Harbour authorities and dam operators ask us for a small remote vehicle for dives that now need a diver. We want to build and sell a tethered underwater inspection ROV with a camera, lights and a gripper.

1. Volume is 100 vehicles a year.
2. It works at 100 m in fresh and sea water. Each one is proof-tested at 15 bar.
3. It holds position against 1 m/s from ahead and 0.5 m/s from the side, turns on the spot, climbs and dives.
4. The centre of the camera's view moves from 20° above level to 60° below. The operator must be able to see the gripper's jaws.
5. The lights give at least 2,500 lm in total, from well to the side of the lens.
6. The gripper opens to 55 mm at the tips, presses with 97 N at the tips when nearly shut, and stands a 30 N pull. It brings up objects weighing 1 kg in water.
7. The vehicle fits a case measuring 700 x 400 x 350 mm inside, ready to dive, and stands unaided on a deck.
8. It weighs no more than 15 kg. One person lifts it by hand, and the lifting point takes 260 N.
9. Our surface unit gives 400 V DC, with 1.5 kW at the vehicle. The 100 m tether has two power cores, an earth core and one data pair. Its relief line is rated at 900 N and needs an anchorage.
10. If power fails, the vehicle rises by itself.
11. A technician with hand tools can take out the electronics, or exchange any one drive without soldering.
12. Parts and labour should stay below €6,000 a vehicle, and tooling for the whole product below €30,000. We are a small machining shop with two fitters. We do not weld, and moulding is bought in.

# The design

## What the water asks

With room for padding in the case, the frontal area is about 0.355 x 0.317 m. With a drag coefficient of 1.2, 1 m/s from ahead gives ½ × 1,000 × 1.2 × 0.355 × 0.317 × 1² = 68 N. From the side, 0.5 m/s gives ½ × 1,000 × 1.2 × 0.48 × 0.265 × 0.5² = 19 N. The tether's drag comes on top.

Proof pressure is 1.5 MPa. The other loads are 900 N aft on the tether anchor, 260 N up on the handle, 30 N forward on the jaws, and 10 N of payload ahead of the bow.

## Layout

An open frame floods, so only the electronics, camera, lamps and gripper drive need dry housings; the tilt servo is bought sealed. Foam goes on top, and hull and ballast at the bottom, so the vehicle rights itself.

| Choice | Taken | Rejected | Why it loses |
|---|---|---|---|
| Thrusters | four level and angled, two vertical | two astern, one vertical | no side force against the 19 N |
| Motors | flooded, no shaft seal | dry motors with seals | 600 rotating seals a year to fit and pressure-test |
| Camera | own housing, tilted above the hull's nose | camera behind a clear dome in the hull | 58 mm above the floor and 62 mm behind its edge, it sees only atan(58/62) = 43° down; the bow ballast sits in that floor |
| Hull tube | aluminium | acrylic, 6 mm | 60 W through 0.022 m² of contact: 60 × 0.006 / (0.2 × 0.022) = 82 K |
| Frame | 10 mm HDPE | aluminium sheet | HDPE just floats; each litre of aluminium needs 1.7 / 0.71 = 2.4 litres more foam |

## Six equal thrusters

One unit, with its propeller in two hands, serves all six places, which makes 600 a year and justifies moulds. The propeller is 75 mm in a 77 mm throat. At 0.35 N m and 3,600 rpm the shaft gives 132 W. If half of that reaches the jet, thrust is (4 × 1,000 × 0.00316 × 66²)^⅓ = 38 N.

The stern pair stands 45° off the keel and the bow pair 35°. The frame masks about 15% of the bow jets, so forward thrust is 2 × 38 × (0.71 + 0.85 × 0.82) = 107 N at rest. The vertical pair sits in notches in the float, over openings in the floor.

Each rotor runs on two plastic bushes and is wet inside. Two pegs drive the propeller, so the shaft carries thrust but hardly any torque. Three propellers are right-handed and three left-handed. At equal thrust the vertical pair's torques cancel in yaw, and the level pairs' in roll when the vehicle drives straight ahead. In pitch the level pairs leave up to 0.35 × 2 × (0.57 + 0.71) = 0.9 N m, which the righting moment has to take.

## Keeping 15 bar out

The hull is 110 mm outside and 102 mm inside. At the O-ring seats its wall is 3.5 mm, and a long tube of that wall buckles at about 155,000 × (3.5/106.5)³ = 5.5 MPa. The 10 mm cap spans a 78 mm bore: 1.24 × 1.5 × 39²/10² = 28 MPa, or about 85 MPa if its 14 ports triple it, against a yield of 240 MPa. The 8 mm acrylic window spans 47 mm and sees 16 MPa, against a short-term strength of about 70 MPa.

The electronics sit on an extruded tray whose two rails lie along the bore. At an estimated 0.4 K/W, 60 W raises them 24 K.

## Power

Six thrusters at 4.7 A and 48 V take 1,354 W at peak. The 12 V units take about 90 W through their converter. Through a bus converter of 97% efficiency that is (1,354 + 90) / 0.97 = 1.49 kW. The margin is thin, so the control software must cap total thrust.

## Seeing and gripping

The camera turns on two trunnions. Even 0.5 kg with its centre 20 mm off the axis needs only 0.1 N m in air, and the servo is rated at 0.35 N m. The cable leaves through one trunnion into a three-turn service loop. The lamps stand 147 mm to either side of the lens.

The gripper lies beside the hull, toed in 6° so that the jaws come towards the camera's view. A gearmotor turns an M10 x 1.5 screw, which needs no brake because it locks itself. At 0.6 N m and a friction of 0.15 the screw pulls 0.6 / (0.0045 × 0.228) = 585 N; with less friction it reaches 790 N. The paired bearings take 1.7 kN.

The rod's pin works slanted slots in the jaws. Nearly shut, with friction 0.2 in the slots, each jaw gets 292 / 0.45 = 650 N at a 20 mm lever, or 155 N at the 84 mm tip. Pivots and seal take some of this; I expect 105 to 175 N. Acetal jaws would yield round the slots at full pull, so the jaws are hard-anodised aluminium.

## Lifting by hand

A lift of 260 N puts 130 N on each of the handle's two bolts. Alone, the bow deck's inner strip would see 130 × 335/4 = 10.9 N m on 490 mm³, or 22 MPa, near HDPE's yield. The float above it shares the load, but a lift should not hang on foam. So an aluminium bar, 20 x 6 mm, lies under each deck's inner strip and carries the bolt. Even with the whole 10.9 N m on its 80 mm³ it sees 135 MPa, against a yield of 240 MPa. It is 170 mm long, which leaves about 15 mm to the hangers. At its ends the strip sees 65 × 82.5 = 5.4 N m, or at most 11 MPa. The two bars weigh 0.7 N in water, which the ballast allows for.

The handle's legs stand upright and leave 114 mm under the grip, as a gloved hand takes about 105 mm. Legs leaning in by 25° from bolts 116 mm apart would leave 61 mm, enough for three fingers, and a wet vehicle can slip from those. The bolts come from below, through bar, deck and float, and screw into the legs.

## Materials and processes

The tooling budget goes into five moulds, all for the thruster, and an extrusion die for the tray. Nearly everything else is cut from sheet, bar or tube, or is bought.

| Pieces | Material | Process | What it asks of the shape |
|---|---|---|---|
| Side plates, floor, decks | HDPE | routed | flat parts, barrel nuts in the edges |
| Float | foam | milled, painted | bonded metal inserts |
| Duct, base, tail cone, propellers | PBT-GF30 | injection moulded | draft, lead slots open to the rim |
| Saddles, straps, hangers, pedestals, cheeks, lamp holders | acetal | milled from sheet or block | flat profiles |
| Hull, camera, lamp and gripper bodies, trunnions, rotor discs, float inserts, handle sleeves | aluminium 6061-T6 | turned; anodised where wet | round sections, threaded ends |
| Tray | aluminium 6063-T6 | extruded, machined | constant H section |
| Handle, deck bars, jaws, gripper clamps | aluminium 6061-T6 | milled | profile cut from flat bar |
| Shafts, push rod | stainless steel 316 | turned, ground | plain journals |
| Ballast, tether anchor | stainless steel 316 | laser-cut; anchor bent once | one thickness each |
| Lead screw; lead nut | stainless steel 303; phosphor bronze | turned | threads reached from the ends |
| Camera window; slide blocks | acrylic; phenolic laminate | turned and polished; milled | plain disc, flat blocks |
| Camera carrier | PA12 | nylon powder printing | none; it needs no tool |
| Power board, control board | FR4 | made as two- and four-layer circuit boards | flat, to fit the tray |

Stators, magnet rings, servo, gearmotor, camera and LED modules, converters, speed controllers, connectors, seals and fasteners are bought.

## Cables, assembly and service

Every unit comes with its lead and plug. The 48 V and 12 V sockets differ in size, and the 12 V ones in their keys, so no plug enters the wrong kind. The cables of the vertical and bow thrusters, lamps, servo and camera run forward in combs on the hull straps.

Thrusters, gripper, camera and lamps are built first. The tray goes into the hull, which is leak-tested. Floor, gripper and hull follow, then one side plate, the decks with the float, and the other side plate. The vertical thrusters and lamps go in after that. Ballast is trimmed last, in a tank.

For service, the leads are unplugged and three screws come out of the stern flange. The electronics then slide aft while the tube stays in its saddles.

## Check against the brief

| Need | Verdict |
|---|---|
| 100 m, 15 bar, fresh and sea water | to be tested: hull tube, cap and camera window hold by calculation; the dome and the other housings have to be worked out. Sea water takes two more ballast blocks; only the hull has an anode, so the rest needs a corrosion test |
| 1 m/s ahead, 0.5 m/s abeam | to be tested, with turning and climbing: 107 N ahead at rest against 68 N plus tether; thrust in the stream and the tether's drag have to be worked out first |
| View 20° up to 60° down | met: 25° up; clear of the floor to 73° down |
| Jaws in view | to be tested: they lie about 30 to 45° below the lens, and the open tips up to 27° to its side, so the lens must cover about 60° under water |
| 2,500 lm | to be tested: 3,000 lm at the LEDs, less the losses in reflector and glass; if under 83% gets out, brighter LED modules are needed |
| 55 mm opening | met: 62 mm |
| 97 N at the tips | to be tested: 105 to 175 N expected |
| 30 N pull | to be tested: each clamp holds 300 N, but on smooth flat work the jaws may hold only 2 × 105 × 0.15 = 32 N, and wide open only about 11 N, which misses the 30 N, see below |
| 1 kg payload | to be tested: the vertical pair gives about 76 N against 10 N, but the bow drops, see below |
| Case, standing | met: 608 x 355 x 317 mm in 700 x 400 x 350 mm; it stands on the side plates' lower edges |
| 15 kg | not shown: 12.3 kg estimated; dense foam may add 1 kg and ballast for sea water 0.4 kg, which leaves 1.3 kg for the energy store and for the foam and ballast that must raise the righting moment |
| 260 N on the handle | to be tested: at most 11 MPa in the decks' inner strips and 135 MPa in their bars |
| 400 V, 1.5 kW | to be tested: 1.49 kW at peak leaves under 1%, so it rests on the thrust cap |
| 900 N tether anchor | to be tested: about 165 MPa in its base, against a yield of about 205 MPa; the HDPE strip behind the stern deck's windows sees 900 × 335/4 on 6,600 mm³, or 11 MPa |
| Rises without power | empty, to be tested: trimmed about 2 N light, but 1 kg more foam weight would sink it even without its 4 × 1.8 N of ballast, so the float must be sized to the foam's real density; missed with 1 kg in the jaws, which stay locked and hold 10 N. Before release, an energy store must be added in the hull to open them when the supply fails under water, but not on deck, where the stop button must still halt every drive; the store's size and weight, its room beside the tray and whether the load then drops free have to be worked out and tested |
| Service | met: thrusters, tilt servo and the complete gripper each unplug at the hull; the gripper's motor is not exchanged alone |
| €6,000 and €30,000 | not shown: parts, fitters' hours and tooling must be costed before release; sheet parts, bought electronic modules and only five moulds and one die serve them |

The weak spots, of which the first, third and fourth stay open:

- A 1 kg load centred halfway along the jaws makes 3.2 N m against a righting moment of about 5 N m. The bow drops by about atan(3.2/5) = 33°. In fresh water, moving the bow ballast to the empty station astern takes off only 1.8 N × 0.34 m = 0.6 N m, which still leaves about 27°. Driving ahead adds up to 0.9 N m from the level pairs' torques, which alone would turn the 33° into 39°. More foam above and ballast below must raise the righting moment, or the buyer must allow the angle, which he has not yet done.
- The camera tilts to 90° down, but beyond 73° its centre looks at the vehicle's own floor.
- With the jaws wide open, the grip is about a third of its value when shut. Smooth flat work then slips at about 2 × 35 × 0.15 = 11 N, short of the 30 N pull; the jaws need a rubber lining, which the model lacks.
- At full pull with little friction, the jaws' tails may reach about 225 MPa against a yield of 240 MPa. They need a stronger alloy, such as 7075-T6, or more thickness.
- The bow thrusters sit 11 mm above the stern pair, so hard turns cause a slight roll.

The model does not yet include the energy store in the hull.

design.py (build123d, millimetres) builds the pieces and their assembly, and ends with product, the parts list, where each made piece names the folder of its shop programs. Its other words: bodies: what moves as one, the first standing still; joins: how the copies of a body hold; joints: a tree, each at 0 in the pose drawn; stops: copies that meet at the end of a range; loops: pins that close a linkage; couples: gears, screws, belts and cables; cables: drawn only; order: each copy with the way it comes from, and how far; show: about six seconds of the product at work; carries: the load of its use; yearly: how many are made in a year; spec: the ratings, loads, sizes and flows of such a product; drives: what moves each axis; tools: tool points with their payload; balances: it walks, flies, swims or balances. Part 1 of 3:

FILE: design.py
"""Open-frame inspection ROV, 100 m: six thrusters, tilting camera, two lamps and a gripper. The bow points to -y, port is +x."""

import math
from functools import cache

from build123d import *


# ---------------------------------------------------------------- frame
LENGTH, WIDTH, HEIGHT, PLATE = 480, 355, 265, 10
INNER = WIDTH / 2 - PLATE  # inner face of a side plate
CORNER_R, SKID_R, STERN_R, EDGE_R, WINDOW_R = 22, 28, 10, 2, 8
END_WINDOW = [(76, 36), (204, 33), (204, 197), (100, 197)]  # from amidships, above the skids
MID_WINDOW = [(-48, 43), (48, 43), (63, 148), (-63, 148)]
GRILLE_D, GRILLE_COLUMNS = 5, 8
SPARE_HOLES = [(-225, 37), (-225, 170), (225, 120), (225, 196)]  # for accessories
FLOOR_Z, FLOOR_BOW, FLOOR_STERN = 4, -208, 236
FLOOR_TOP = FLOOR_Z + PLATE
WASH_X, WASH_Y, WASH_R = (84, 153), (-99, 127), 20  # openings under the vertical thrusters
FLOOR_SCREWS, DECK_SCREWS = (-190, -140, 145, 195), (80, 212)
BARREL_IN, BARREL_D, BARREL_HOLE, EDGE_HOLE = 25, 10, 9.92, 36  # barrel nuts, from the plate's edge; pressed in with their slots downward
FLOOR_DOWELS, DECK_DOWEL = (-165, 170), 146  # they place floor and decks on the side plates
DOWEL_D, DOWEL_L, DOWEL_IN, DOWEL_TIGHT, DOWEL_SEAT = 5, 20, 14, 4.9, (5.1, 7)
FLOAT_T, FLOAT_PLAY, NOTCH_R, NOTCH_EDGE_R = 35, 0.5, 46, 4
DECK_TOP = HEIGHT - FLOAT_T
DECK_Z, DECK_IN, DECK_OUT = DECK_TOP - PLATE, 47, 237  # two cross members under the float
BOW_WINDOW, STERN_WINDOWS = (0, -108, 110, 50), [(x, 132, 110, 84) for x in (-72, 72)]  # middle and size
FLOAT_BOLTS = [(x, y) for x in (-100, 100) for y in (-205, 205)]
INSERT_D, INSERT_L, SLEEVE_D, GLUE_GAP = 20, 25, 16, 0.1
HANDLE_BOLT, HANDLE_W, HANDLE_H, HANDLE_BAR, HANDLE_FOOT, HANDLE_THREAD, HANDLE_R = 65, 16, 52, 15, 16, 11, 4  # a whole gloved hand fits
DECK_BAR = (170, 20, 6)  # one under each deck's inner strip, between the hangers, carries a bolt of the handle
BALLAST, BALLAST_PITCH, BALLAST_SUNK, BALLAST_R = (100, 35, 8), 76, 5, 5  # let into the floor from below
BALLASTS = [(38, -185), (30, 10), (70, 166), (50, 210)]  # level and about 2 N light in fresh water
STATIONS = BALLASTS + [(-12, -134), (-57, 152)]  # two more take the ballast for sea water
SPARE_INSERTS = [(-26, -134), (-9, -143), (9, -143)]  # for accessories, under the hull's nose
NUT_HOLE, NUT_FLANGE = 7, 9  # flanged inserts in the floor take the ballast's screws from below
BALLAST_Z = FLOOR_Z + BALLAST_SUNK - BALLAST[2]
CLIP_AT, CLIP_TURN, CLIP_D, CLIP_T, CLIP_W, CLIP_SCREW, TAPPING_PILOT = (84, -157), 48, 4.6, 1, 10, 9, 2.3  # hold the lamps' cables under the deck
INNER_CLIP_AT = (68, -100)  # those of the camera's and the servo's cables
ANCHOR_T, ANCHOR_L, ANCHOR_W, ANCHOR_DROP, ANCHOR_EYE, ANCHOR_PITCH, ANCHOR_Y = 3, 56, 32, 36, 12, 32, 207
ANCHOR_X = -20  # its bolts, beside the fin

# ---------------------------------------------------------------- thruster: z along the shaft, from the duct's tail; the pad looks to +x
DUCT_D, DUCT_L, THROAT_D, PROP_D, PROP_PITCH, BLADES = 86, 45, 77, 75, 75, 3
BLADE = [(14, 25, 3.6), (22, 28, 3.2), (30, 33, 2.8), (39, 34, 2.2)]  # radius, chord and thickness
PAD, PAD_ACROSS, PAD_ALONG, PAD_BOSS = 45, 14, 22, 8  # the mounting pad
PAD_HOLES = [(a * PAD_ACROSS / 2, b * PAD_ALONG / 2) for a in (-1, 1) for b in (-1, 1)]
HUB_D, HUB_Z, HUB_TOP, BLADE_Z, WALL = 40, 12, 45, 25, 2.2
BASE_Z, BASE_H, ARM_H, ARM_T, FOOT_W, FOOT_R, FOOT_L = 2, 9, 8, 3.2, 6, 39.7, 11
ARMS, FOOT_THREAD = (45, 135, 225, 315), 8
TUBE_D, TUBE_TOP, STATOR_D, STATOR_Z, STATOR_L = 12, 32, 28, 14, 16
RING_D, RING_BORE, RING_Z, DISC_Z, DISC_T, PEG_R, PEG_D = 35, 32, 13, 33, 5, 10, 3
SHAFT_D, SHAFT_END, SHAFT_TIP, BUSH_D, COLLAR_Z = 6, -8, 50.5, 8, -7.2
SHAFT_M, DISC_LEAD_IN = 4, 0.3  # the step down to the thread leaves 11 mm2 of shoulder under the rotor
CONE_L, CONE_SCREW_R, CONE_SEAT, LEAD_R, LEAD_D = 29, 14, 2.5, 11.5, 5
BASE_SLOT, CONE_SLOT = LEAD_D + 0.6, LEAD_D + 0.2  # open to the rim: the stator's lead, with its plug on, is laid in from the side
VENT_R, VENT_D, CONE_VENT = 8, 4, 3  # air leaves hub and cone by these holes, and the rotor draws water through the motor
VERTICAL_AT = (INNER - PAD, 0, 219)
BOW_AT, BOW_VECTOR = (114, -80, 106), 35  # as low as the gripper allows; they blow through the middle windows and the open bow
STERN_AT, STERN_VECTOR = (121, 192, 95), 45  # within the frame's outline
HANGER_H, PEDESTAL_H = DECK_Z - BOW_AT[2] - PAD, STERN_AT[2] - PAD - FLOOR_TOP
POST_T, POST_BASE, POST_TIP, POST_SHOULDER = 25, 46, 34, 22  # hangers and pedestals
POST_SCREW, POST_THREAD, POST_WELL, POST_GRIP = 17, 16, 6.5, 16

# ---------------------------------------------------------------- hull
HULL_D, HULL_Z, HULL_BOW = 110, 72, -110
HULL_BORE, HULL_L = 102, 260
HULL_STERN = HULL_BOW + HULL_L
SEAT_D, PLUG_L, HULL_GROOVES, HULL_GROOVE_W, HULL_CORD = 103, 22, (11, 16.5), 3.2, 2.5
MOUTH_D, MOUTH_L, MOUTH_RAMP = 104.5, 8, 2.2  # the O-rings pass the lock screws' holes untouched
LOCK_ANGLES, LOCK_IN, LOCK_D, LOCK_THREAD = (90, 210, 330), 4, MOUTH_D - 0.2, 6  # screws that lock the ends in the tube
PRY_SLOT, PRY_R = (14, 3), 2  # two at each end of the tube take screwdrivers, which lever it off its O-rings
SPOT_D, SPOT_DEEP = 6.4, 0.4  # bare seats for the serrated washers that bond the hull's parts
BEAD_D, BEAD_W, BEAD_PLAY, BEAD_EDGE = 113, 3, 0.2, 0.5  # a bead on either side of the bow saddle places the hull along its axis
DOME_L, CROWN_R, KNUCKLE_R = 36, 66, 15  # the camera's bezel swings past it with over 5 to spare
DOME_BORE, DOME_FLOOR, DOME_FLAT, DOME_SHOULDER = 84, 25, 52, 11
FLANGE_T, FLANGE_BORE, CAP_T, CAP_SCREW_R, FACE_SEAL_D, FACE_GROOVE = 10, 78, 10, 50.5, 83, (3.4, 1.95)
CAP_SCREWS = [(CAP_SCREW_R * math.cos(math.radians(a)), CAP_SCREW_R * math.sin(math.radians(a))) for a in range(30, 360, 60)]
SOCKET_R, SOCKET_ANGLES = 33.5, (0, 29, 58, 90, 126, 162)  # from the top, to either side; a slotted box spanner has room round each
SOCKET_TURNS = {s * k: s * a for k, a in enumerate(SOCKET_ANGLES) for s in (-1, 1)}
SOCKETS = {k: (SOCKET_R * math.sin(math.radians(a)), SOCKET_R * math.cos(math.radians(a))) for k, a in SOCKET_TURNS.items()}
LARGE_SHELL, SMALL_SHELL = (10, 14, 12, 13, 7.6), (8, 11, 10, 11, 6)  # 48 V and 12 V: thread in the cap and its flats, the sleeve's thread and flats, the core
OUTLETS = {  # shell, angles of the keys, sockets; no plug enters a socket of another kind
    "thruster": (LARGE_SHELL, (0,), (-5, -4, -3, 3, 4, 5)),
    "lamp": (SMALL_SHELL, (0, 60), (-1, 2)), "servo": (SMALL_SHELL, (0, 100), (0,)), "gripper": (SMALL_SHELL, (0, 140), (-2,)), "camera": (SMALL_SHELL, (0, 180), (1,)),
}
SOCKET_HEX, SOCKET_L, SOCKET_DEEP, SLEEVE_END, LEAD_PLUG_L, KEY = 6, 14, 6, 21, 26, 1.2  # from the cap's face
ANODE_D, ANODE_L = 14, 20
TETHER_PORT, VENT_PORT, DEPTH_PORT = (0, -9), (11, 11), (-11, 11)
PORTS = {m: [SOCKETS[k] for shell, _, sockets in OUTLETS.values() for k in sockets if shell[0] == m] + more for m, more in ((8, []), (10, [VENT_PORT, DEPTH_PORT]), (12, [TETHER_PORT]))}
BOND_AT, BOND_THREAD = (-17, -6), 5.6  # the cap's earth screw, on its dry side
CAP_FACE = HULL_STERN + FLANGE_T + CAP_T
SADDLES, SADDLE_T, SADDLE_HALF, SADDLE_FOOT, SADDLE_SCREW, STRAP_SCREW = (-45, 105), 15, 76, 54, 45, 68
STRAP_R, STRAP_EAR, STRAP_GAP, COMB_Z, COMB_TOP, COMB_W, COMB_MOUTH = 64, 15, 1, 66, 70, 5.2, 4
LANES = range(-28, 29, 8)  # of the cables in the combs

# ---------------------------------------------------------------- electronics: x and y of the vehicle, z from the hull's axis
TRAY_T, TRAY_BOW, TRAY_STERN, TRAY_NOTCH, TRAY_NOTCH_X = 4, -86, HULL_STERN - PLUG_L, 112, 38
WEB = TRAY_T / 2  # the tray's upper face
RAIL_D, RAIL_BORE, RAIL_W = HULL_BORE - 0.3, 94.4, 50  # the rails pass 60 W to the tube at about 0.4 K/W
RAIL_SEAT, RAIL_SEAT_L, RAIL_SPIGOT, RAIL_SUNK = 95, 12, 8, 0.3  # they sit on a spigot of the flange
BOARD_T, SPACER = 1.6, 5
POWER_BOARD, POWER_Y, POWER_HOLES = (76, 70), -13, [(x, y) for x in (-33, 33) for y in (-30, 3)]
CONTROL_BOARD, CONTROL_Y, CONTROL_HOLES = (76, 72), 75, [(x, y) for x in (-33.5, 33.5) for y in (-31.5, 31.5)]
ESC, ESC_Y, ESC_X, ESC_HOLES = (13, 45, 8), 72, [13.4 * (k - 2.5) for k in range(6)], [(0, -18), (0, 18)]
OUTLET_X, SIGNAL_X = [12.4 * k - 31 for k in range(6)], [9.6 * k - 24 for k in range(6)]
SOCKET_X, INLET_X, FEED_X = (-23, -12.5, 0, 12.5, 23), 0, 21  # gripper, lamp, servo, camera, lamp; 48 V inlet; converter
HEADERS = {"supply": (-27, -2), "modem": (24, -12), "leak": (31, 8), "depth": (7, 12)}  # upright plugs of the control board
BUS, BUS_AT, BUS_HOLES = (35.5, 111, 9.4), (-21, -28.5), [(-13, -50), (13, 50)]  # standard 4414 chassis case
CONVERTER, CONVERTER_AT, CONVERTER_HOLES = (37, 58, 13), (20, -55), [(x, y) for x in (-13.1, 13.1) for y in (-23.6, 23.6)]  # standard quarter brick
MODEM, MODEM_AT, MODEM_HOLES = (40, 50, 13), (19, 2), [(-16, -21), (16, 21)]
SIGNAL_Y, SIGNAL_HOLE, PROBE, PROBE_Z = 32, 5, (14, 8, 4), -44
EARTHS, TAG_T, TAG_L = [(x, 104) for x in (-13.4, 13.4)], 0.8, 9  # the tether's earth core, and the lead to the cap
MODULE_TAPS = [(x + a, y + b) for (x, y), holes in ((BUS_AT, BUS_HOLES), (CONVERTER_AT, CONVERTER_HOLES), (MODEM_AT, MODEM_HOLES)) for a, b in holes]
ESC_TAPS = [(x + a, ESC_Y + b) for x in ESC_X for a, b in ESC_HOLES]
TRAY_TAPS = [(x, y + middle) for holes, middle in ((POWER_HOLES, POWER_Y), (CONTROL_HOLES, CONTROL_Y)) for x, y in holes] + MODULE_TAPS + ESC_TAPS + EARTHS

# ---------------------------------------------------------------- camera: z along the line of sight, from the tilt axis
TILT_AT, TILT = (0, -162, 169), 36
TILT_UP, TILT_DOWN = 25, 90  # from level; the deck limits the view upward
BEZEL_D, BEZEL_FACE, BEZEL_L, APERTURE = 65, 46, 27, 52
PANE_D, PANE_T, BEZEL_LIP, BEZEL_M = 56, 8, 2, 60
GASKET_T, GASKET_FITTED = 0.5, 0.4  # between a window and its bezel
PANE_Z = BEZEL_FACE - BEZEL_LIP - PANE_T
CAMERA_D, CAMERA_BACK, FLUTE_D, FLUTE_DEEP, FLUTE_END, FLUTES = 58, -32, 6, 1.5, 13, (-36, -18, 0, 18, 36)
CAMERA_BORE, CAMERA_FLOOR, LEDGE_D, LEDGE_Z, CARRIER_SCREW, PANE_SEAL = 37, -26, 47, 29, 20.5, 50
MODULE, MODULE_Z, MODULE_HOLES, LENS_D = 26, 14, [(-10, -10), (10, 10)], 14
FLAT_X, FLAT_END, TRUNNION_D, TRUNNION_T, TRUNNION_SCREW, JOURNAL_D, JOURNAL_END, PILOT_D, DRIVE_HEX = 25, 15, 29, 7.6, 10.5, 14, 19, 10, 5
CHEEK_X, CHEEK_T, CHEEK_HALF, CHEEK_SCREW, CHEEK_DROP, CHEEK_BUSH = 34, 10, 22, 15, 21, 16
SERVO, SERVO_AXIS, SERVO_UP, SERVO_EAR, SERVO_SPACER = (20, 40.4, 36.7), 10.1, 7.5, 2.5, 10  # standard servo case
SERVO_HOLES = [(x, y) for x in (-5, 5) for y in (-14.65, 34.85)]  # standard servo, 49.5 x 10
COIL_AT, COIL_X, COIL_R, COIL_TURNS = (-134, 185), 99, 23, 3  # the cable's service loop, heat-set; it lies under the deck, and its axis runs beside the tilt axis
COIL_IN, COIL_OUT = 165, 115  # from aft, the angles at which the cable joins and leaves it

# ---------------------------------------------------------------- lamp: z along the beam, from its face
LAMP_PIVOT, LAMP_TILT, LAMP_X = (-215, 169), 30, 147
LAMP_D, LAMP_BEZEL, LAMP_GAP, LAMP_SHOULDER, LAMP_NECK, LAMP_L, LAMP_M = 38, 11, 2.5, 21, 28, 40, 34
GLASS_D, GLASS_T, GLASS_LIP, LAMP_APERTURE, LAMP_BORE, LED_Z = 32, 4, 1.5, 29, 24, -16.5
LAMP_PORT, WIRE_WAY, LED_BOARD = (0, -7), 5, 2  # the cable comes up beside the emitter, through a notch in its board
REFLECTOR_H, REFLECTOR_FOOT, REFLECTOR_WALL, FACETS = 8.5, 12, 0.8, 12  # a thin cone, 0.5 clear of the glass, with room under it for the solder joints
HOLDER_T, HOLDER_BOLT, HOLDER_DROP, HOLDER_LUG, SLIT = 10, 19.5, 25, 15, 3

# ---------------------------------------------------------------- gripper: z forward from the jaws' pivots, y up
GRIPPER_AT, TOE_IN = (-82, -284, 43), 6
GRIPPER_D, GRIPPER_FRONT, GRIPPER_BACK, COLLAR_T = 36, -34, -224, 3
GRIPPER_BORE, GRIPPER_M, GRIPPER_PLUG, GRIPPER_GROOVES, GRIPPER_GROOVE_W = 30, 32, 20, (10.7, 15), 2.7
FORK_TIP, FORK_TOP, FORK_BOTTOM, FORK_GAP, PIVOT_X, PIVOT_D = 7, 11.5, -12.2, 16.4, 11, 4
SHOULDER_L = 20  # the pivots seat on the lower prong, so they cannot squeeze the fork
JAW_L, JAW_T, JAW_EYE, JAW_SWING = 84, 16, 3.5, 22.5
JAW_BACK, JAW_TIP = (10, 42), 7  # from the crown of its back, the finger tapers to this thickness
JAW_HEEL, HEEL_SLANT = (8.6, -5.4), 12  # a solid heel ties the tails' roots together, and the other jaw's tails swing up to it
HOOK_Y, HOOK_DEEP, HOOK_FRONT, THROAT = 69, 6, 79, (3, 53)  # a seat behind each tip shuts round work in
JAW_TAIL, TAIL_PLAY, TAIL_GAP, TAIL_HEEL = 3, 0.2, 0.7, -14  # each jaw has a tail on either side of the rod's blade
TAIL_NOSE, TAIL_HIP, TAIL_FOOT = -19, (-23.5, -23), -3  # the frame round the slot fills the fork, and bears the rod's full push on jaws that are held shut
TAIL_WAIST = (-16.1, -9.5)  # it passes the other jaw's eye
SLOT_W, SLOT_R, SLOT_OVER = 8, 2.2, (0.6, 3)  # the slots' flanks run on past open and shut
BLOCK_L, BLOCK_R, BLOCK_PLAY = 8, 1.6, 0.15  # blocks on the rod's pin bear flat in the slots, at 17 to 35 MPa
JAW_HOLES = [(1.5, 17, 5), (2.2, 32, 6), (0.5, 47, 6), (-2, 59, 4)]
STROKE, PIN_Z, PIN_D, ROD_D, BLADE_ROOT = 13.5, -18, 5, 10, -43
ROD_BLADE = JAW_T - 4 * (JAW_TAIL + TAIL_PLAY)
TAILS = (-JAW_T / 2, JAW_T / 2 - 2 * JAW_TAIL - TAIL_PLAY)  # their undersides; the other jaw is turned over, so the four interleave
ROD_BUSH, ROD_HOLE = (12, 20), 10.2  # a plastic bush keeps the stainless rod off the aluminium
SPIGOT_END, SPIGOT_M, ROD_SEAL_Z, NUT_D, NUT_L, STUD_L, BUFFER_T = -61, 22, -59, 16, 39.5, 8, 2
NUT_Z = SPIGOT_END - STROKE - BUFFER_T
SCREW_TIP, SCREW_M, LEAD, BEARING_Z, BEARING = -93, 10, 1.5, -134, (12, 24, 12)  # two 7901 take the screw's 790 N either way, and are rated 1.7 kN along the axis
MOUNT_D, MOUNT_M, MOUNT_FRONT, MOUNT_WEB, MOTOR_Z, GRUB_Z = 29.6, 26, -114, 3, -149.5, -140.5
MOTOR_D, MOTOR_L, MOTOR_SHAFT, MOTOR_SCREW = 25, 52, 4, 8.5
CLAMPS, CLAMP_T, CLAMP_D, CLAMP_FOOT, CLAMP_PITCH, CLAMP_EAR, PINCH_X = (-100, -174), 12, 45, 28, 16, (33, 9), 27.5

# ---------------------------------------------------------------- shared features
PITCH = {2: 0.4, 3: 0.5, 4: 0.7, 5: 0.8, 6: 1, 8: 1.25, 10: 1.5}
CLEAR = {2: 2.4, 3: 3.4, 4: 4.5, 5: 5.5, 6: 6.6}
LEAD_IN = 0.4
SUNK_HEAD = 2.24  # ISO 10642 head, in diameters
UP, DOWN = (Align.CENTER, Align.CENTER, Align.MIN), (Align.CENTER, Align.CENTER, Align.MAX)
X, Y, Z = Vector(1, 0, 0), Vector(0, 1, 0), Vector(0, 0, 1)
SIDES = (-1, 1)


def spot(point, way, across=None):
    """A place whose z axis points along way."""
    return Location(Plane(Vector(point), x_dir=across, z_dir=way))


def radial(angle, radius, z):
    way = X.rotate(Axis.Z, angle)
    return spot(way * radius + Z * z, way)


def outline(*corners):
    """A flat outline through (x, y); a third number rounds that corner, or chamfers it if negative."""
    with BuildSketch() as sketch:
        Polygon(*[c[:2] for c in corners], align=None)
        for x, y, size in (c for c in corners if len(c) > 2):
            corner = sketch.vertices().sort_by_distance((x, y, 0))[0]
            fillet(corner, size) if size > 0 else chamfer(corner, -size)
    return sketch.sketch


def section(*corners):
    """The half section of a round piece, through (diameter, z)."""
    return Plane.XZ * outline(*[(c[0] / 2, *c[1:]) for c in corners])


def bore(d, depth):
    Cylinder(d / 2, depth, align=DOWN, mode=Mode.SUBTRACT)


def lead_in(d):
    Cone(d / 2, d / 2 + LEAD_IN, LEAD_IN, align=DOWN, mode=Mode.SUBTRACT)


def tapped(d, depth):
    bore(d, depth)
    bore(d - PITCH[d], depth + 3 * PITCH[d])


def countersunk(d, depth, sunk=0.0):
    """For a head that lies flush, or so far below the face."""
    head = SUNK_HEAD * d
    add(turned(section((0, sunk), (0, -depth), (CLEAR[d], -depth), (CLEAR[d], (CLEAR[d] - head) / 2), (head + 2 * sunk, sunk))), mode=Mode.SUBTRACT)


def spot_faced(d, depth):
    """A screw's hole under a seat that is masked against the anodising."""
    bore(SPOT_D, SPOT_DEEP)
    bore(d, depth)


def turned(half_section):
    with BuildPart() as piece:
        revolve(half_section, Axis.Z)
    return piece.part


# ---------------------------------------------------------------- places of the units
def thruster_place(at, side, way, pad):
    return spot(Vector(side * at[0], at[1], at[2]) - way * DUCT_L / 2, way, pad)


THRUSTER_NAMES = [f"{unit} {side} propeller" for unit in ("vertical", "bow", "stern") for side in ("starboard", "port")]
THRUSTERS = [
    *[thruster_place(VERTICAL_AT, s, Z, X * s) for s in SIDES],
    *[thruster_place(BOW_AT, s, -Y.rotate(Axis.Z, -s * BOW_VECTOR), Z) for s in SIDES],
    *[thruster_place(STERN_AT, s, -Y.rotate(Axis.Z, s * STERN_VECTOR), -Z) for s in SIDES],
]
RIGHT_HANDED = (0, 3, 4)  # each pair turns against each other
POSTS = [t * spot((PAD, 0, DUCT_L / 2), Y, Z) for t in THRUSTERS[2:]]
CAMERA = spot(TILT_AT, -Y.rotate(Axis.X, TILT), X)
TRUNNIONS = [CAMERA * spot((s * FLAT_X, 0, 0), X * s, Y) for s in SIDES]
CHEEKS = [spot(Vector(TILT_AT) + X * s * CHEEK_X, X * s, Y * s) for s in SIDES]
SERVO_PLACE = CHEEKS[0] * spot((0, 0, CHEEK_T + SERVO_SPACER), -Z, -X)
LAMPS = [spot((s * LAMP_X, *LAMP_PIVOT), -Y.rotate(Axis.X, LAMP_TILT), X) * Pos(0, HOLDER_BOLT, LAMP_SHOULDER + HOLDER_T / 2) for s in SIDES]
GRIPPER = spot(GRIPPER_AT, -Y.rotate(Axis.Z, TOE_IN), X.rotate(Axis.Z, TOE_IN))
JAWS = [GRIPPER * spot((s * PIVOT_X, 0, 0), -Y * s, X * s) for s in SIDES]
DOME = spot((0, HULL_BOW, HULL_Z), -Y, X)
FLANGE = spot((0, HULL_STERN, HULL_Z), Y, -X)
CAP = FLANGE * Pos(0, 0, FLANGE_T + CAP_T)
BOND = spot((*BOND_AT, -CAP_T), -Z, X)  # on the cap; the tag points down
TRAY = spot((0, 0, HULL_Z), Y, -X)
RAIL_SCREWS = [radial(a, RAIL_D / 2 - RAIL_SUNK, TRAY_STERN - RAIL_SPIGOT / 2) for a in (0, 180)]
CLIPS = [spot((s * x, y, DECK_Z), -Z, X.rotate(Axis.Z, s * turn) * s) for (x, y), turn in ((CLIP_AT, CLIP_TURN), (INNER_CLIP_AT, 0)) for s in SIDES]


def point(place, x=0, y=0, z=0):
    return (place * Pos(x, y, z)).position


def along(place, way=Z):
    return point(place, *way) - point(place)


def plan(points):
    return [(p.X, p.Y) for p in points]


def pad_points(thruster):
    return [point(thruster, PAD, a, DUCT_L / 2 + b) for a, b in PAD_HOLES]


FLOOR_BARRELS = [(s * (INNER - BARREL_IN), y) for s in SIDES for y in FLOOR_SCREWS]
DECK_BARRELS = {end: [(s * (INNER - BARREL_IN), end * y) for s in SIDES for y in DECK_SCREWS] for end in SIDES}
FRAME_HOLES = [(y, FLOOR_Z + PLATE / 2) for y in FLOOR_SCREWS] + [(s * y, DECK_Z + PLATE / 2) for s in SIDES for y in DECK_SCREWS]
DOWEL_HOLES = [(y, FLOOR_Z + PLATE / 2) for y in FLOOR_DOWELS] + [(s * DECK_DOWEL, DECK_Z + PLATE / 2) for s in SIDES]
PLATE_PAD_HOLES = [(a, VERTICAL_AT[2] + b) for a, b in PAD_HOLES]
GRILLE = [(y, z) for y in (PAD_ACROSS * (k - (GRILLE_COLUMNS - 1) / 2) for k in range(GRILLE_COLUMNS)) for z in (VERTICAL_AT[2] + k * PAD_ALONG / 2 for k in (-1, 0, 1)) if (y, z) not in PLATE_PAD_HOLES]
STATION_HOLES = [(x + s * BALLAST_PITCH / 2, y) for x, y in STATIONS for s in SIDES]
BALLAST_HOLES, INSERT_HOLES = STATION_HOLES[:2 * len(BALLASTS)], STATION_HOLES + SPARE_INSERTS
SADDLE_HOLES = [(s * SADDLE_SCREW, y) for y in SADDLES for s in SIDES]
CLAMP_HOLES = plan(point(GRIPPER, s * CLAMP_PITCH / 2, 0, z) for z in CLAMPS for s in SIDES)
HANGER_HOLES, PEDESTAL_HOLES = [plan(point(post, s * POST_SCREW) for post in pair for s in SIDES) for pair in (POSTS[:2], POSTS[2:])]
CHEEK_HOLES = [(s * (CHEEK_X + CHEEK_T / 2), TILT_AT[1] + t * CHEEK_SCREW) for s in SIDES for t in SIDES]
ANCHOR_HOLES = [(ANCHOR_X, ANCHOR_Y + s * ANCHOR_PITCH / 2) for s in SIDES]
CLIP_HOLES = plan(point(clip, CLIP_SCREW) for clip in CLIPS)
HANDLE_HOLES = [(0, s * HANDLE_BOLT) for s in SIDES]


# ================================================================ frame
def make_port_plate():
    """x runs aft, y up; the outer face is on top."""
    with BuildPart() as plate:
        with BuildSketch():
            add(outline((-LENGTH / 2, 0, SKID_R), (LENGTH / 2, 0, SKID_R), (LENGTH / 2, HEIGHT, STERN_R), (-LENGTH / 2, HEIGHT, CORNER_R)))
            for window in (END_WINDOW, MID_WINDOW, [(-y, z) for y, z in reversed(END_WINDOW)]):
                add(outline(*[(y, z, WINDOW_R) for y, z in window]), mode=Mode.SUBTRACT)
        extrude(amount=PLATE)
        fillet(plate.edges().group_by(Axis.Z)[-1], EDGE_R)
        with Locations(Pos(Z=PLATE)):
            with Locations(*GRILLE, *SPARE_HOLES):
                bore(GRILLE_D, PLATE)
            with Locations(*FRAME_HOLES, LAMP_PIVOT):
                countersunk(5, PLATE)
            with Locations(*PLATE_PAD_HOLES):
                countersunk(3, PLATE)
        with Locations(*[spot(hole, -Z) for hole in DOWEL_HOLES]):
            bore(*DOWEL_SEAT)
    return plate.part


def make_starboard_plate():
    with BuildPart() as plate:
        add(mirror(make_port_plate(), Plane.YZ, mode=Mode.PRIVATE))
    return plate.part


def in_edges(stations):
    return [spot((s * INNER, y, PLATE / 2), X * s) for s in SIDES for y in stations]


def edge_joints(barrels, dowels):
    """Holes for barrel nuts, and for their screws and the dowels in the plate's edges."""
    with Locations(*[(x, y, PLATE) for x, y in barrels]):
        bore(BARREL_HOLE, PLATE)
    with Locations(*in_edges([y for x, y in barrels if x > 0])):
        bore(CLEAR[5], EDGE_HOLE)
    with Locations(*in_edges(dowels)):
        bore(DOWEL_TIGHT, DOWEL_IN)


def make_floor():
    with BuildPart() as floor:
        with BuildSketch():
            add(outline((-INNER, FLOOR_BOW), (INNER, FLOOR_BOW), (INNER, FLOOR_STERN, WASH_R), (-INNER, FLOOR_STERN, WASH_R)))
            with Locations(*[(s * sum(WASH_X) / 2, sum(WASH_Y) / 2) for s in SIDES]):
                RectangleRounded(WASH_X[1] - WASH_X[0], WASH_Y[1] - WASH_Y[0], WASH_R, mode=Mode.SUBTRACT)
        extrude(amount=PLATE)
        with BuildSketch():
            with Locations(*STATIONS):
                RectangleRounded(BALLAST[0] + 0.8, BALLAST[1] + 0.8, BALLAST_R + 0.4)
        extrude(amount=BALLAST_SUNK, mode=Mode.SUBTRACT)
        edge_joints(FLOOR_BARRELS, FLOOR_DOWELS)
        with Locations(*[(x, y, PLATE) for x, y in INSERT_HOLES]):
            bore(NUT_HOLE, PLATE)
        with Locations(*[spot(hole, -Z) for hole in SADDLE_HOLES + CLAMP_HOLES + PEDESTAL_HOLES]):
            countersunk(5, PLATE)
    return floor.part


def deck(end, windows, sunk, pilots=()):
    """A cross member under the float; end is -1 at the bow."""
    with BuildPart() as plate:
        with BuildSketch():
            with Locations((0, end * (DECK_IN + DECK_OUT) / 2)):
                RectangleRounded(2 * INNER, DECK_OUT - DECK_IN, EDGE_R)
            for x, y, wide, long in windows:
                with Locations((x, y)):
                    RectangleRounded(wide, long, WASH_R, mode=Mode.SUBTRACT)
        extrude(amount=PLATE)
        edge_joints(DECK_BARRELS[end], [end * DECK_DOWEL])
        with Locations(Pos(Z=PLATE)):
            with Locations(*[(x, y) for x, y in FLOAT_BOLTS + HANDLE_HOLES if y * end > 0]):
                bore(CLEAR[6], PLATE)
            for d, holes in sunk:
                with Locations(*holes):
                    countersunk(d, PLATE)
            for hole in pilots:
                with Locations(hole):
                    bore(TAPPING_PILOT, PLATE)
    return plate.part


def make_bow_deck():
    return deck(-1, [BOW_WINDOW], [(5, HANGER_HOLES), (4, CHEEK_HOLES)], CLIP_HOLES)


def make_stern_deck():
    return deck(1, STERN_WINDOWS, [(6, ANCHOR_HOLES)])


def make_float():
    half = INNER - FLOAT_PLAY
    with BuildPart() as block:
        extrude(Plane.YZ * outline((-LENGTH / 2, 0), (LENGTH / 2, 0), (LENGTH / 2, FLOAT_T, STERN_R), (-LENGTH / 2, FLOAT_T, CORNER_R)), half, both=True)
        with BuildSketch():
            with Locations(*[(s * (VERTICAL_AT[0] + PAD), 0) for s in SIDES]):
                SlotCenterToCenter(2 * PAD, 2 * NOTCH_R)
        extrude(amount=FLOAT_T, mode=Mode.SUBTRACT)
        fillet([e for e in block.edges().group_by(Axis.Z)[-1] if abs(e.center().Y) < NOTCH_R + 1], NOTCH_EDGE_R)
        with Locations(*[spot(hole, -Z) for hole in FLOAT_BOLTS]):
            bore(INSERT_D, INSERT_L)
        with Locations(*[spot(hole, -Z) for hole in HANDLE_HOLES]):
            bore(SLEEVE_D, FLOAT_T)
    return block.part


def float_insert_section():
    d = INSERT_D - GLUE_GAP
    grooves = [corner for z in (6, 14) for corner in ((d, z), (d - 2, z), (d - 2, z + 3), (d, z + 3))]  # the epoxy keys into them
    return section((6, 0, -LEAD_IN), (d, 0, -0.5), *grooves, (d, INSERT_L, -1), (6, INSERT_L))


def make_float_insert():
    return turned(float_insert_section())


def handle_sleeve_section():
    d = SLEEVE_D - GLUE_GAP
    return section((CLEAR[6], 0), (d, 0, -0.5), (d, FLOAT_T, -0.5), (CLEAR[6], FLOAT_T))


def make_handle_sleeve():
    return turned(handle_sleeve_section())


def handle_outline(below=0):
    """The bridge from the side, its legs drawn on for so much below the feet."""
    toe, heel, under = HANDLE_BOLT + HANDLE_FOOT / 2, HANDLE_BOLT - HANDLE_FOOT / 2, HANDLE_H - HANDLE_BAR
    half = [(heel, under, 8), (heel, -below), (toe, -below), (toe, HANDLE_H, 16)]
    return outline(*half, *[(-c[0], *c[1:]) for c in reversed(half)])


def make_handle():
    with BuildPart() as handle:
        extrude(handle_outline(HANDLE_FOOT), HANDLE_W / 2, both=True)
        fillet(handle.edges().group_by(Axis.Z)[0] + handle.edges().group_by(Axis.Z)[-1], HANDLE_R)
        Box(2 * LENGTH, HANDLE_FOOT + 1, HANDLE_W + 1, align=(Align.CENTER, Align.MAX, Align.CENTER), mode=Mode.SUBTRACT)
        with Locations(*[spot((s * HANDLE_BOLT, 0, 0), -Y) for s in SIDES]):
            tapped(6, HANDLE_THREAD)
    return handle.part


def make_deck_bar():
    """Spreads a lift along a deck's inner strip."""
    with BuildPart() as bar:
        with BuildSketch():
            RectangleRounded(*DECK_BAR[:2], EDGE_R)
            Circle(CLEAR[6] / 2, mode=Mode.SUBTRACT)
        extrude(amount=DECK_BAR[2])
    return bar.part


def make_ballast():
    with BuildPart() as block:
        with BuildSketch():
            RectangleRounded(*BALLAST[:2], BALLAST_R)
        extrude(amount=BALLAST[2])
        with Locations(*[spot((s * BALLAST_PITCH / 2, 0, 0), -Z) for s in SIDES]):
            countersunk(5, BALLAST[2])
    return block.part


def make_ballast_insert():
    knurl = NUT_HOLE + 0.08
    return turned(section((5, -4.5), (knurl, -4.5, -0.4), (knurl, 0), (NUT_FLANGE, 0), (NUT_FLANGE, 1, -0.3), (5, 1)))


def make_cable_clip():
    """The cable runs along y; the screw is at +x."""
    r = CLIP_D / 2 + CLIP_T
    with BuildPart() as clip:
        with BuildSketch(Plane.XZ):
            Rectangle(CLIP_SCREW + CLIP_W / 2, 2 * CLIP_T, align=(Align.MIN, Align.MIN))
            with Locations((0, r)):
                Circle(r)
                Circle(CLIP_D / 2, mode=Mode.SUBTRACT)
        extrude(amount=CLIP_W / 2, both=True)
        with Locations((CLIP_SCREW, 0, 2 * CLIP_T)):
            bore(3.2, 2 * CLIP_T)
    return clip.part


def angle_section(t, base, leg):
    """A sheet lying under y = 0 toward -x, bent up at a radius of t; the leg's outer face is x = 0."""
    return outline((-base, -t), (0, -t, 2 * t), (0, leg), (-t, leg), (-t, 0, t), (-base, 0))


def make_tether_anchor():
    """Drawn fin upward; it hangs under the stern deck."""
    t, half = ANCHOR_T, ANCHOR_L / 2
    with BuildPart() as anchor:
        extrude(Plane.XZ * angle_section(t, ANCHOR_W, ANCHOR_DROP), half, both=True)
        extrude(Plane.YZ * outline((-half, -t), (half, -t), (half, ANCHOR_DROP, ANCHOR_EYE), (-half, ANCHOR_DROP, ANCHOR_EYE)), ANCHOR_W, both=True, mode=Mode.INTERSECT)
        with Locations(*[(ANCHOR_X, s * ANCHOR_PITCH / 2, 0) for s in SIDES]):
            bore(CLEAR[6], t)
        with Locations(spot((0, half - ANCHOR_EYE - 2, ANCHOR_DROP - ANCHOR_EYE - 2), X)):
            bore(ANCHOR_EYE, t)
    return anchor.part


# ================================================================ thruster
@cache
def duct_moulding():
    """A nozzle that works both ways, parted at its waist."""
    with BuildPart() as duct:
        revolve(section((DUCT_D - 1.4, 0, 1.2), (DUCT_D - 0.4, DUCT_L / 4, 700), (DUCT_D, DUCT_L / 2), (DUCT_D - 1.2, DUCT_L, 0.9), (THROAT_D + 3.6, DUCT_L, 0.9), (THROAT_D + 0.4, DUCT_L - 9, 20), (THROAT_D, DUCT_L / 2), (THROAT_D + 0.7, 0, 2)), Axis.Z)
        with Locations(spot((PAD, 0, DUCT_L / 2), X, Y)):
            with Locations(*PAD_HOLES):
                Cone(PAD_BOSS / 2 + 0.2, PAD_BOSS / 2, 5.2, align=DOWN)
            with GridLocations(PAD_ACROSS, 0, 2, 1):
                Box(2, PAD_ALONG, 4, align=DOWN)
            with GridLocations(0, PAD_ALONG, 1, 2):
                Box(PAD_ACROSS, 2, 4, align=DOWN)
            with Locations(*PAD_HOLES):
                bore(4, 4.8)  # for M3 heat-set inserts
        with BuildSketch() as recesses:  # the arms' feet sit in them
            with PolarLocations(FOOT_R + 0.09 - FOOT_L / 2, len(ARMS), ARMS[0]):
                Rectangle(FOOT_L, FOOT_W + 0.3)
        extrude(recesses.sketch, BASE_Z + ARM_H, taper=1, mode=Mode.SUBTRACT)
    return duct.part


ARM_SCREW_R, ARM_SCREW_Z = DUCT_D / 2 - 0.5, BASE_Z + ARM_H / 2


def make_duct():
    with BuildPart() as duct:
        add(duct_moulding())
        with Locations(*[radial(a, ARM_SCREW_R, ARM_SCREW_Z) for a in ARMS]):
            countersunk(3, 4, 0.5)
    return duct.part


def lead_slot(wide, deep, way):
    """From the lead's place out through the rim; its draft widens it upward from z = 0, or downward if way is -1."""
    with BuildPart() as slot:
        with BuildSketch(Plane((0, 0, 0), x_dir=X, z_dir=Z * way)):
            with Locations((-LEAD_R - HUB_D / 4, 0)):
                SlotCenterToCenter(HUB_D / 2, wide)
        extrude(amount=deep, taper=-1)
    return slot.part


@cache
def base_moulding():
    """The four-armed base with its bearing tube; z = 0 is its flat underside."""
    web, shoulder, top = 3, STATOR_Z - BASE_Z, TUBE_TOP - BASE_Z
    with BuildPart() as base:
        revolve(section((BUSH_D - 1, 0), (HUB_D, 0), (HUB_D - 0.4, BASE_H), (HUB_D - 2 * WALL, BASE_H), (HUB_D - 2 * WALL - 0.3, web, 1), (TUBE_D + 2.4, web, 0.8), (TUBE_D + 2, shoulder), (TUBE_D, shoulder), (TUBE_D - 0.35, top), (BUSH_D - 0.4, top)), Axis.Z)
        with BuildSketch() as arms:
            with PolarLocations((HUB_D / 2 + FOOT_R - FOOT_L) / 2, len(ARMS), ARMS[0]):
                Rectangle(FOOT_R - FOOT_L - HUB_D / 2 + 2, ARM_T)
        extrude(arms.sketch, ARM_H, taper=3)
        with BuildSketch() as feet:
            with PolarLocations(FOOT_R - FOOT_L / 2, len(ARMS), ARMS[0]):
                Rectangle(FOOT_L, FOOT_W)
        extrude(feet.sketch, ARM_H, taper=1)
        with BuildSketch(Plane.XY.offset(web - 1)) as bosses:  # for the tail cone's screws
            with PolarLocations(CONE_SCREW_R + 1.5, 2, 90):
                RectangleRounded(6.6 + 1, 5, 2.4)
        extrude(bosses.sketch, BASE_H - web + 0.5, taper=1)
        with Locations(*[(0, s * CONE_SCREW_R, BASE_H) for s in SIDES]):
            Cone(0.9, 1, BASE_H, align=DOWN, mode=Mode.SUBTRACT)
        add(lead_slot(BASE_SLOT, BASE_H, 1), mode=Mode.SUBTRACT)
    return base.part


def make_thruster_base():
    with BuildPart() as base:
        add(base_moulding())
        with Locations(Pos(Z=TUBE_TOP - BASE_Z), spot((0, 0, 0), -Z)):
            bore(BUSH_D, TUBE_TOP)  # reamed for the bushes
            lead_in(BUSH_D)
        with Locations(*[radial(a, FOOT_R, ARM_H / 2) for a in ARMS]):
            tapped(3, FOOT_THREAD)
    return base.part


def cone_body(wall=0.0):
    r, long = HUB_D / 2 - wall, CONE_L - wall
    with BuildPart() as body:
        with BuildSketch(Plane.XZ):
            with BuildLine():
                Spline((r, 0), (0.87 * r, -0.47 * long), (0.52 * r, -0.84 * long), (0, -long), tangents=((-0.05, -1), (-1, 0)))
                Polyline((0, -long), (0, 0), (r, 0))
            make_face()
        revolve(axis=Axis.Z)
    return body.part


@cache
def cone_room():
    with BuildPart() as room:
        add(cone_body(WALL))
        with Locations(*[(0, s * CONE_SCREW_R, 0) for s in SIDES]):
            Cone(4.6, 3.9, CONE_L, align=DOWN, mode=Mode.SUBTRACT)  # wells for the screws
    return room.part


def make_tail_cone():
    with BuildPart() as cone:
        add(cone_body())
        add(cone_room(), mode=Mode.SUBTRACT)
        with Locations(*[(0, s * CONE_SCREW_R, 0) for s in SIDES]):
            bore(2.4, CONE_SEAT)
            with Locations((0, 0, -CONE_SEAT)):
                Cone(2.8, 2.3, CONE_L, align=DOWN, mode=Mode.SUBTRACT)
        add(lead_slot(CONE_SLOT, CONE_L, -1), mode=Mode.SUBTRACT)
        with Locations((LEAD_R, 0, 0)):
            Cone(CONE_VENT / 2 + 0.2, CONE_VENT / 2 - 0.3, CONE_L, align=DOWN, mode=Mode.SUBTRACT)
    return cone.part


def blade_planes():
    """Each station of a blade: its plane, the way from its middle to the leading edge, and to its crown."""
    for r, chord, thick in BLADE:
        lean = math.degrees(math.atan(PROP_PITCH / (math.tau * r)))
        yield Plane((r, 0, BLADE_Z), x_dir=Y, z_dir=X), (X * chord / 2).rotate(Axis.Z, lean), (Y * thick / 2).rotate(Axis.Z, lean)


def under_blade():
    """All that lies below a blade's middle surface, with draft at both edges."""
    with BuildPart() as room:
        for plane, lead, _ in blade_planes():
            with BuildSketch(plane):
                edge = lead * 1.06
                Polygon((-edge.X - 1, -BLADE_Z), (edge.X + 2, -BLADE_Z), edge, -edge, align=None)
        loft()
    return room.part


@cache
def make_right_propeller():
    """The hub fits over the rotor; two pegs take the torque, and two vents open its crown."""
    seat, land = DISC_Z + DISC_T, Y * 0.4
    with BuildPart() as blade:
        for plane, lead, crown in blade_planes():
            with BuildSketch(plane):
                with BuildLine():
                    ThreePointArc(-lead - land, -crown, lead - land)
                    Line(lead - land, lead + land)
                    ThreePointArc(lead + land, crown, land - lead)
                    Line(land - lead, -lead - land)
                make_face()
        loft()
        Cylinder(PROP_D / 2, DUCT_L, align=UP, mode=Mode.INTERSECT)
        Cylinder(HUB_D / 2 - 1.5, DUCT_L, align=UP, mode=Mode.SUBTRACT)
    with BuildPart() as relief:  # under a blade the hub is drafted the other way
        add(under_blade())
        Cone(HUB_D / 2 - 1.05, HUB_D / 2 - 0.25, DUCT_L, align=UP, mode=Mode.SUBTRACT)
    with BuildPart() as propeller:
        revolve(section((HUB_D, HUB_Z), (HUB_D - 1, seat + 2, 4), (11, HUB_TOP), (SHAFT_M + 0.3, HUB_TOP), (SHAFT_M + 0.3, seat), (9.6, seat), (9.9, HUB_TOP - WALL, 0.8), (RING_D + 0.3, seat + 0.8, 0.8), (RING_D + 0.85, HUB_Z)), Axis.Z)
        with PolarLocations(0, BLADES):
            add(relief.part, mode=Mode.SUBTRACT)
            add(blade.part)
        with Locations(*[(s * PEG_R, 0, seat - 4) for s in SIDES]):
            Cone(PEG_D / 2 - 0.05, PEG_D / 2 + 0.05, 8, align=UP)
        with Locations(*[(0, s * VENT_R, HUB_TOP) for s in SIDES]):
            bore(VENT_D, HUB_TOP - seat)
    return propeller.part


def make_left_propeller():
    with BuildPart() as propeller:
        add(mirror(make_right_propeller(), Plane.XZ, mode=Mode.PRIVATE))
    return propeller.part


def shaft_section():
    journal, seat = SHAFT_D - 0.03, SHAFT_M + 0.03  # runs in the bushes; 0.03 tight in the disc, which the propeller's nut also holds on its shoulder
    return section((0, SHAFT_END), (journal, SHAFT_END, -0.4), (journal, DISC_Z), (seat, DISC_Z), (seat, DISC_Z + DISC_T), (SHAFT_M, DISC_Z + DISC_T + 0.5), (SHAFT_M, SHAFT_TIP, -0.5), (0, SHAFT_TIP))


SHAFT_FLAT = 2.5


def make_thruster_shaft():
    with BuildPart() as shaft:
        revolve(shaft_section(), Axis.Z)
        with Locations((0, SHAFT_D / 2 + SHAFT_FLAT, COLLAR_Z + 4)):
            Box(SHAFT_D, SHAFT_D, 6, mode=Mode.SUBTRACT)  # for the collar's set screw
    return shaft.part


def rotor_disc_section():
    step, top, spigot = DISC_Z + 3, DISC_Z + DISC_T, RING_BORE - 0.04
    return section((SHAFT_M, DISC_Z, -DISC_LEAD_IN), (spigot, DISC_Z, -0.4), (spigot, step), (RING_D, step), (RING_D, top, -0.4), (SHAFT_M, top))


def make_rotor_disc():
    with BuildPart() as disc:
        revolve(rotor_disc_section(), Axis.Z)
        with Locations((0, 0, DISC_Z + DISC_T)):
            with PolarLocations(PEG_R, 4):  # two take the pegs, two pass air and water to the hub's vents
                bore(PEG_D + 0.2, DISC_T)
    return disc.part


def post(high):
    """Carries a level thruster. y runs from the thruster's pad to the plate; the pad's screws lie at the bottom of wells."""
    half = [(POST_TIP / 2, 0), (POST_BASE / 2, high - POST_SHOULDER, 12), (POST_BASE / 2, high)]
    with BuildPart() as block:
        extrude(outline(*half, *[(-c[0], *c[1:]) for c in reversed(half)]), POST_T / 2, both=True)
        with Locations(*[spot((b, high, a), Y) for a, b in PAD_HOLES]):
            bore(POST_WELL, high - POST_GRIP)
            bore(CLEAR[3], high)
        with Locations(*[spot((s * POST_SCREW, high, 0), Y) for s in SIDES]):
            tapped(5, POST_THREAD)
    return block.part


def make_pedestal():
    return post(PEDESTAL_H)


def make_hanger():
    return post(HANGER_H)


def make_stator():
    with BuildPart() as stator:  # nine wound teeth in epoxy
        Cylinder(STATOR_D / 2, STATOR_L, align=UP)
        fillet(stator.edges().filter_by(GeomType.CIRCLE), 1.5)
        with PolarLocations(STATOR_D / 2, 9):
            Box(2, 1.6, 3 * STATOR_L, mode=Mode.SUBTRACT)
        Cylinder(TUBE_D / 2 + 0.02, STATOR_L, align=UP, mode=Mode.SUBTRACT)
    return stator.part


def make_magnet_ring():
    with BuildPart() as ring:
        Cylinder(RING_D / 2, DISC_Z + 3 - RING_Z, align=UP)
        Cylinder(RING_BORE / 2, DISC_Z + 3 - RING_Z, align=UP, mode=Mode.SUBTRACT)
        with Locations((0, 0, STATOR_Z - RING_Z)):
            with PolarLocations(RING_BORE / 2 - 0.6, 12):
                Box(1.8, 6, STATOR_L, align=UP)
    return ring.part


def make_shaft_collar():
    with BuildPart() as collar:  # DIN 705, 6 x 12 x 8
        revolve(section((SHAFT_D, 0), (12, 0, -0.4), (12, 8, -0.4), (SHAFT_D, 8)), Axis.Z)
        with Locations(radial(90, 6, 4)):
            bore(4, 5)
    return collar.part


# ================================================================ hull
BEADS = [SADDLES[0] - HULL_BOW + s * (SADDLE_T / 2 + BEAD_PLAY + BEAD_W / 2) - BEAD_W / 2 for s in SIDES]  # their forward faces, from the tube's bow end
LOCKS = (LOCK_IN, HULL_L - LOCK_IN)

def hull_tube_section():
    end = [(HULL_BORE, PLUG_L + 2), (SEAT_D, PLUG_L + 1), (SEAT_D, MOUTH_L + MOUTH_RAMP), (MOUTH_D, MOUTH_L), (MOUTH_D, 0, -0.5), (HULL_D, 0, -0.5)]
    beads = [corner for z in BEADS for corner in ((HULL_D, z), (BEAD_D, z, -BEAD_EDGE), (BEAD_D, z + BEAD_W, -BEAD_EDGE), (HULL_D, z + BEAD_W))]
    return section(*end, *beads, *[(c[0], HULL_L - c[1], *c[2:]) for c in reversed(end)])


def make_hull_tube():
    with BuildPart() as tube:
        revolve(hull_tube_section(), Axis.Z)
        with Locations(*[radial(a, HULL_D / 2, z) for a in LOCK_ANGLES for z in LOCKS]):
            spot_faced(CLEAR[3], 5)
        with BuildSketch(Plane.YZ):
            with Locations((0, 0), (0, HULL_L)):
                RectangleRounded(PRY_SLOT[0], 2 * PRY_SLOT[1], PRY_R)
        extrude(amount=HULL_D, both=True, mode=Mode.SUBTRACT)
    return tube.part


def hull_plug():
    """What enters the tube, from its end up to the collar; the O-rings are squeezed by a fifth."""
    d, root = SEAT_D - 0.1, SEAT_D - 1.6 * HULL_CORD
    grooves = [corner for z in reversed(HULL_GROOVES) for corner in ((d, -z - HULL_GROOVE_W), (root, -z - HULL_GROOVE_W), (root, -z), (d, -z))]
    return [(d, -PLUG_L, -1), *grooves, (d, -MOUTH_L), (LOCK_D, 1 - MOUTH_L), (LOCK_D, 0)]


def lock_holes():
    with Locations(*[radial(a, LOCK_D / 2, -LOCK_IN) for a in LOCK_ANGLES]):
        tapped(3, LOCK_THREAD)


def dome_section():
    """A torispherical head on the plug."""
    with BuildSketch() as half:
        add(outline(*[(c[0] / 2, *c[1:]) for c in (*hull_plug(), (HULL_D, 0, -0.5), (HULL_D, DOME_L), (0, DOME_L), (0, DOME_FLOOR), (DOME_FLAT, DOME_FLOOR, 12), (DOME_BORE, DOME_SHOULDER, 15), (DOME_BORE, -PLUG_L, -0.5))]))
        with Locations((0, DOME_L - CROWN_R)):
            Circle(CROWN_R, mode=Mode.INTERSECT)
        fillet(half.vertices().group_by(Axis.X)[-1].sort_by(Axis.Y)[-1], KNUCKLE_R)
    return Plane.XZ * half.sketch


def make_hull_dome():
    with BuildPart() as dome:
        revolve(dome_section(), Axis.Z)
        lock_holes()
    return dome.part


def flange_section():
    spigot, end = RAIL_SEAT - 0.1, -PLUG_L - RAIL_SPIGOT
    return section(*hull_plug(), (HULL_D, 0, -0.5), (HULL_D, FLANGE_T, -0.5), (FLANGE_BORE, FLANGE_T, -0.5), (FLANGE_BORE, end, -0.5), (spigot, end, -0.5), (spigot, -PLUG_L))


RAIL_THREADS = [radial(a, RAIL_SEAT / 2, -PLUG_L - RAIL_SPIGOT / 2) for a in (0, 180)]


def make_hull_flange():
    with BuildPart() as flange:
        revolve(flange_section(), Axis.Z)
        lock_holes()
        with BuildSketch(Plane.XY.offset(FLANGE_T)):
            Circle(FACE_SEAL_D / 2 + FACE_GROOVE[0])
            Circle(FACE_SEAL_D / 2, mode=Mode.SUBTRACT)
        extrude(amount=-FACE_GROOVE[1], mode=Mode.SUBTRACT)
        with Locations(*[(x, y, FLANGE_T) for x, y in CAP_SCREWS]):
            tapped(3, 7)
        with Locations(*RAIL_THREADS):
            bore(3, 10)  # M3
    return flange.part


def cap_section():
    return section((0, -CAP_T), (HULL_D, -CAP_T, -0.5), (HULL_D, 0, -1), (0, 0))


def make_hull_cap():
    with BuildPart() as cap:
        revolve(cap_section(), Axis.Z)
        for m, ports in PORTS.items():
            with Locations(*ports):
                bore(m, CAP_T)  # fine threads, of pitch 1
                lead_in(m)
        with Locations(*CAP_SCREWS):
            spot_faced(CLEAR[3], CAP_T)
        with Locations(BOND):
            bore(SPOT_D, SPOT_DEEP)
            tapped(3, SPOT_DEEP + BOND_THREAD)
        with Locations(radial(180, HULL_D / 2, -CAP_T / 2)):
            tapped(4, 8)  # for the anode
    return cap.part


def make_saddle():
    """The hull's axis is the origin."""
    foot, top = FLOOR_TOP - HULL_Z, -STRAP_GAP / 2
    with BuildPart() as saddle:
        with BuildSketch():
            add(outline((-SADDLE_FOOT, foot), (SADDLE_FOOT, foot), (SADDLE_HALF, top - 25, 10), (SADDLE_HALF, top), (-SADDLE_HALF, top), (-SADDLE_HALF, top - 25, 10)))
            Circle(HULL_D / 2, mode=Mode.SUBTRACT)
        extrude(amount=SADDLE_T / 2, both=True)
        with Locations(*[spot((s * SADDLE_SCREW, foot, 0), -Y) for s in SIDES], *[spot((s * STRAP_SCREW, top, 0), Y) for s in SIDES]):
            tapped(5, 16)
    return saddle.part


def make_strap():
    """The upper half of a hull clamp, with a comb into which the cables are pressed."""
    low, comb = STRAP_GAP / 2, LANES[-1] + 8
    with BuildPart() as strap:
        with BuildSketch():
            half = [(SADDLE_HALF, low), (SADDLE_HALF, low + STRAP_EAR, 2), (STRAP_R - 2, low + STRAP_EAR, 2.2), (STRAP_R - 8, 40, 30), (comb, COMB_TOP, 3)]
            add(outline(*half, *[(-c[0], *c[1:]) for c in reversed(half)]))
            Circle(HULL_D / 2, mode=Mode.SUBTRACT)
            with Locations(*[(x, COMB_Z) for x in LANES]):
                Circle(COMB_W / 2, mode=Mode.SUBTRACT)
                Rectangle(COMB_MOUTH, COMB_TOP, align=(Align.CENTER, Align.MIN), mode=Mode.SUBTRACT)
        extrude(amount=SADDLE_T / 2, both=True)
        with Locations(*[spot((s * STRAP_SCREW, low + STRAP_EAR, 0), Y) for s in SIDES]):
            bore(CLEAR[5], STRAP_EAR)
    return strap.part


# ================================================================ electronics
def tray_profile(d):
    """An H of 6063: a web between two rails that follow the tube's bore."""
    with BuildSketch() as profile:
        Circle(d / 2)
        Circle(RAIL_BORE / 2, mode=Mode.SUBTRACT)
        Rectangle(2 * d, RAIL_W, mode=Mode.INTERSECT)
        Rectangle(RAIL_BORE + 2, TRAY_T)
        fillet([v for v in profile.vertices() if math.hypot(v.X, v.Y) < RAIL_BORE / 2 + 0.01 and abs(v.Y) > WEB - 0.01], 1)
    return profile.sketch


def rail_section():
    seat = TRAY_STERN - RAIL_SEAT_L
    return section((0, TRAY_BOW), (RAIL_D, TRAY_BOW, -1), (RAIL_D, TRAY_STERN, -0.3), (RAIL_SEAT, TRAY_STERN, -0.3), (RAIL_SEAT, seat), (0, seat))


def on_web(holes):
    return [spot((-x, WEB, y), Y) for x, y in holes]


def make_tray():
    """Carries the electronics, and leads their heat to the tube's wall. z runs aft."""
    with BuildPart() as tray:
        revolve(rail_section(), Axis.Z)
        extrude(tray_profile(HULL_D), HULL_L, both=True, mode=Mode.INTERSECT)
        extrude(Plane.XZ * outline((-TRAY_NOTCH_X, TRAY_NOTCH, 4), (TRAY_NOTCH_X, TRAY_NOTCH, 4), (TRAY_NOTCH_X, HULL_STERN), (-TRAY_NOTCH_X, HULL_STERN)), TRAY_T, both=True, mode=Mode.SUBTRACT)
        with Locations(*RAIL_SCREWS):
            countersunk(3, 4, RAIL_SUNK)
        for d, holes in ((3, TRAY_TAPS), (SIGNAL_HOLE, [(x, SIGNAL_Y) for x in SIGNAL_X])):
            with Locations(*on_web(holes)):
                bore(d, TRAY_T)
    return tray.part


def board(size, holes):
    with BuildPart() as laminate:
        with BuildSketch():
            RectangleRounded(*size, 2)
            with Locations(*holes):
                Circle(3.2 / 2, mode=Mode.SUBTRACT)
        extrude(amount=BOARD_T)
    return laminate.part


def make_power_board():
    return board(POWER_BOARD, POWER_HOLES)


def make_control_board():
    return board(CONTROL_BOARD, CONTROL_HOLES)
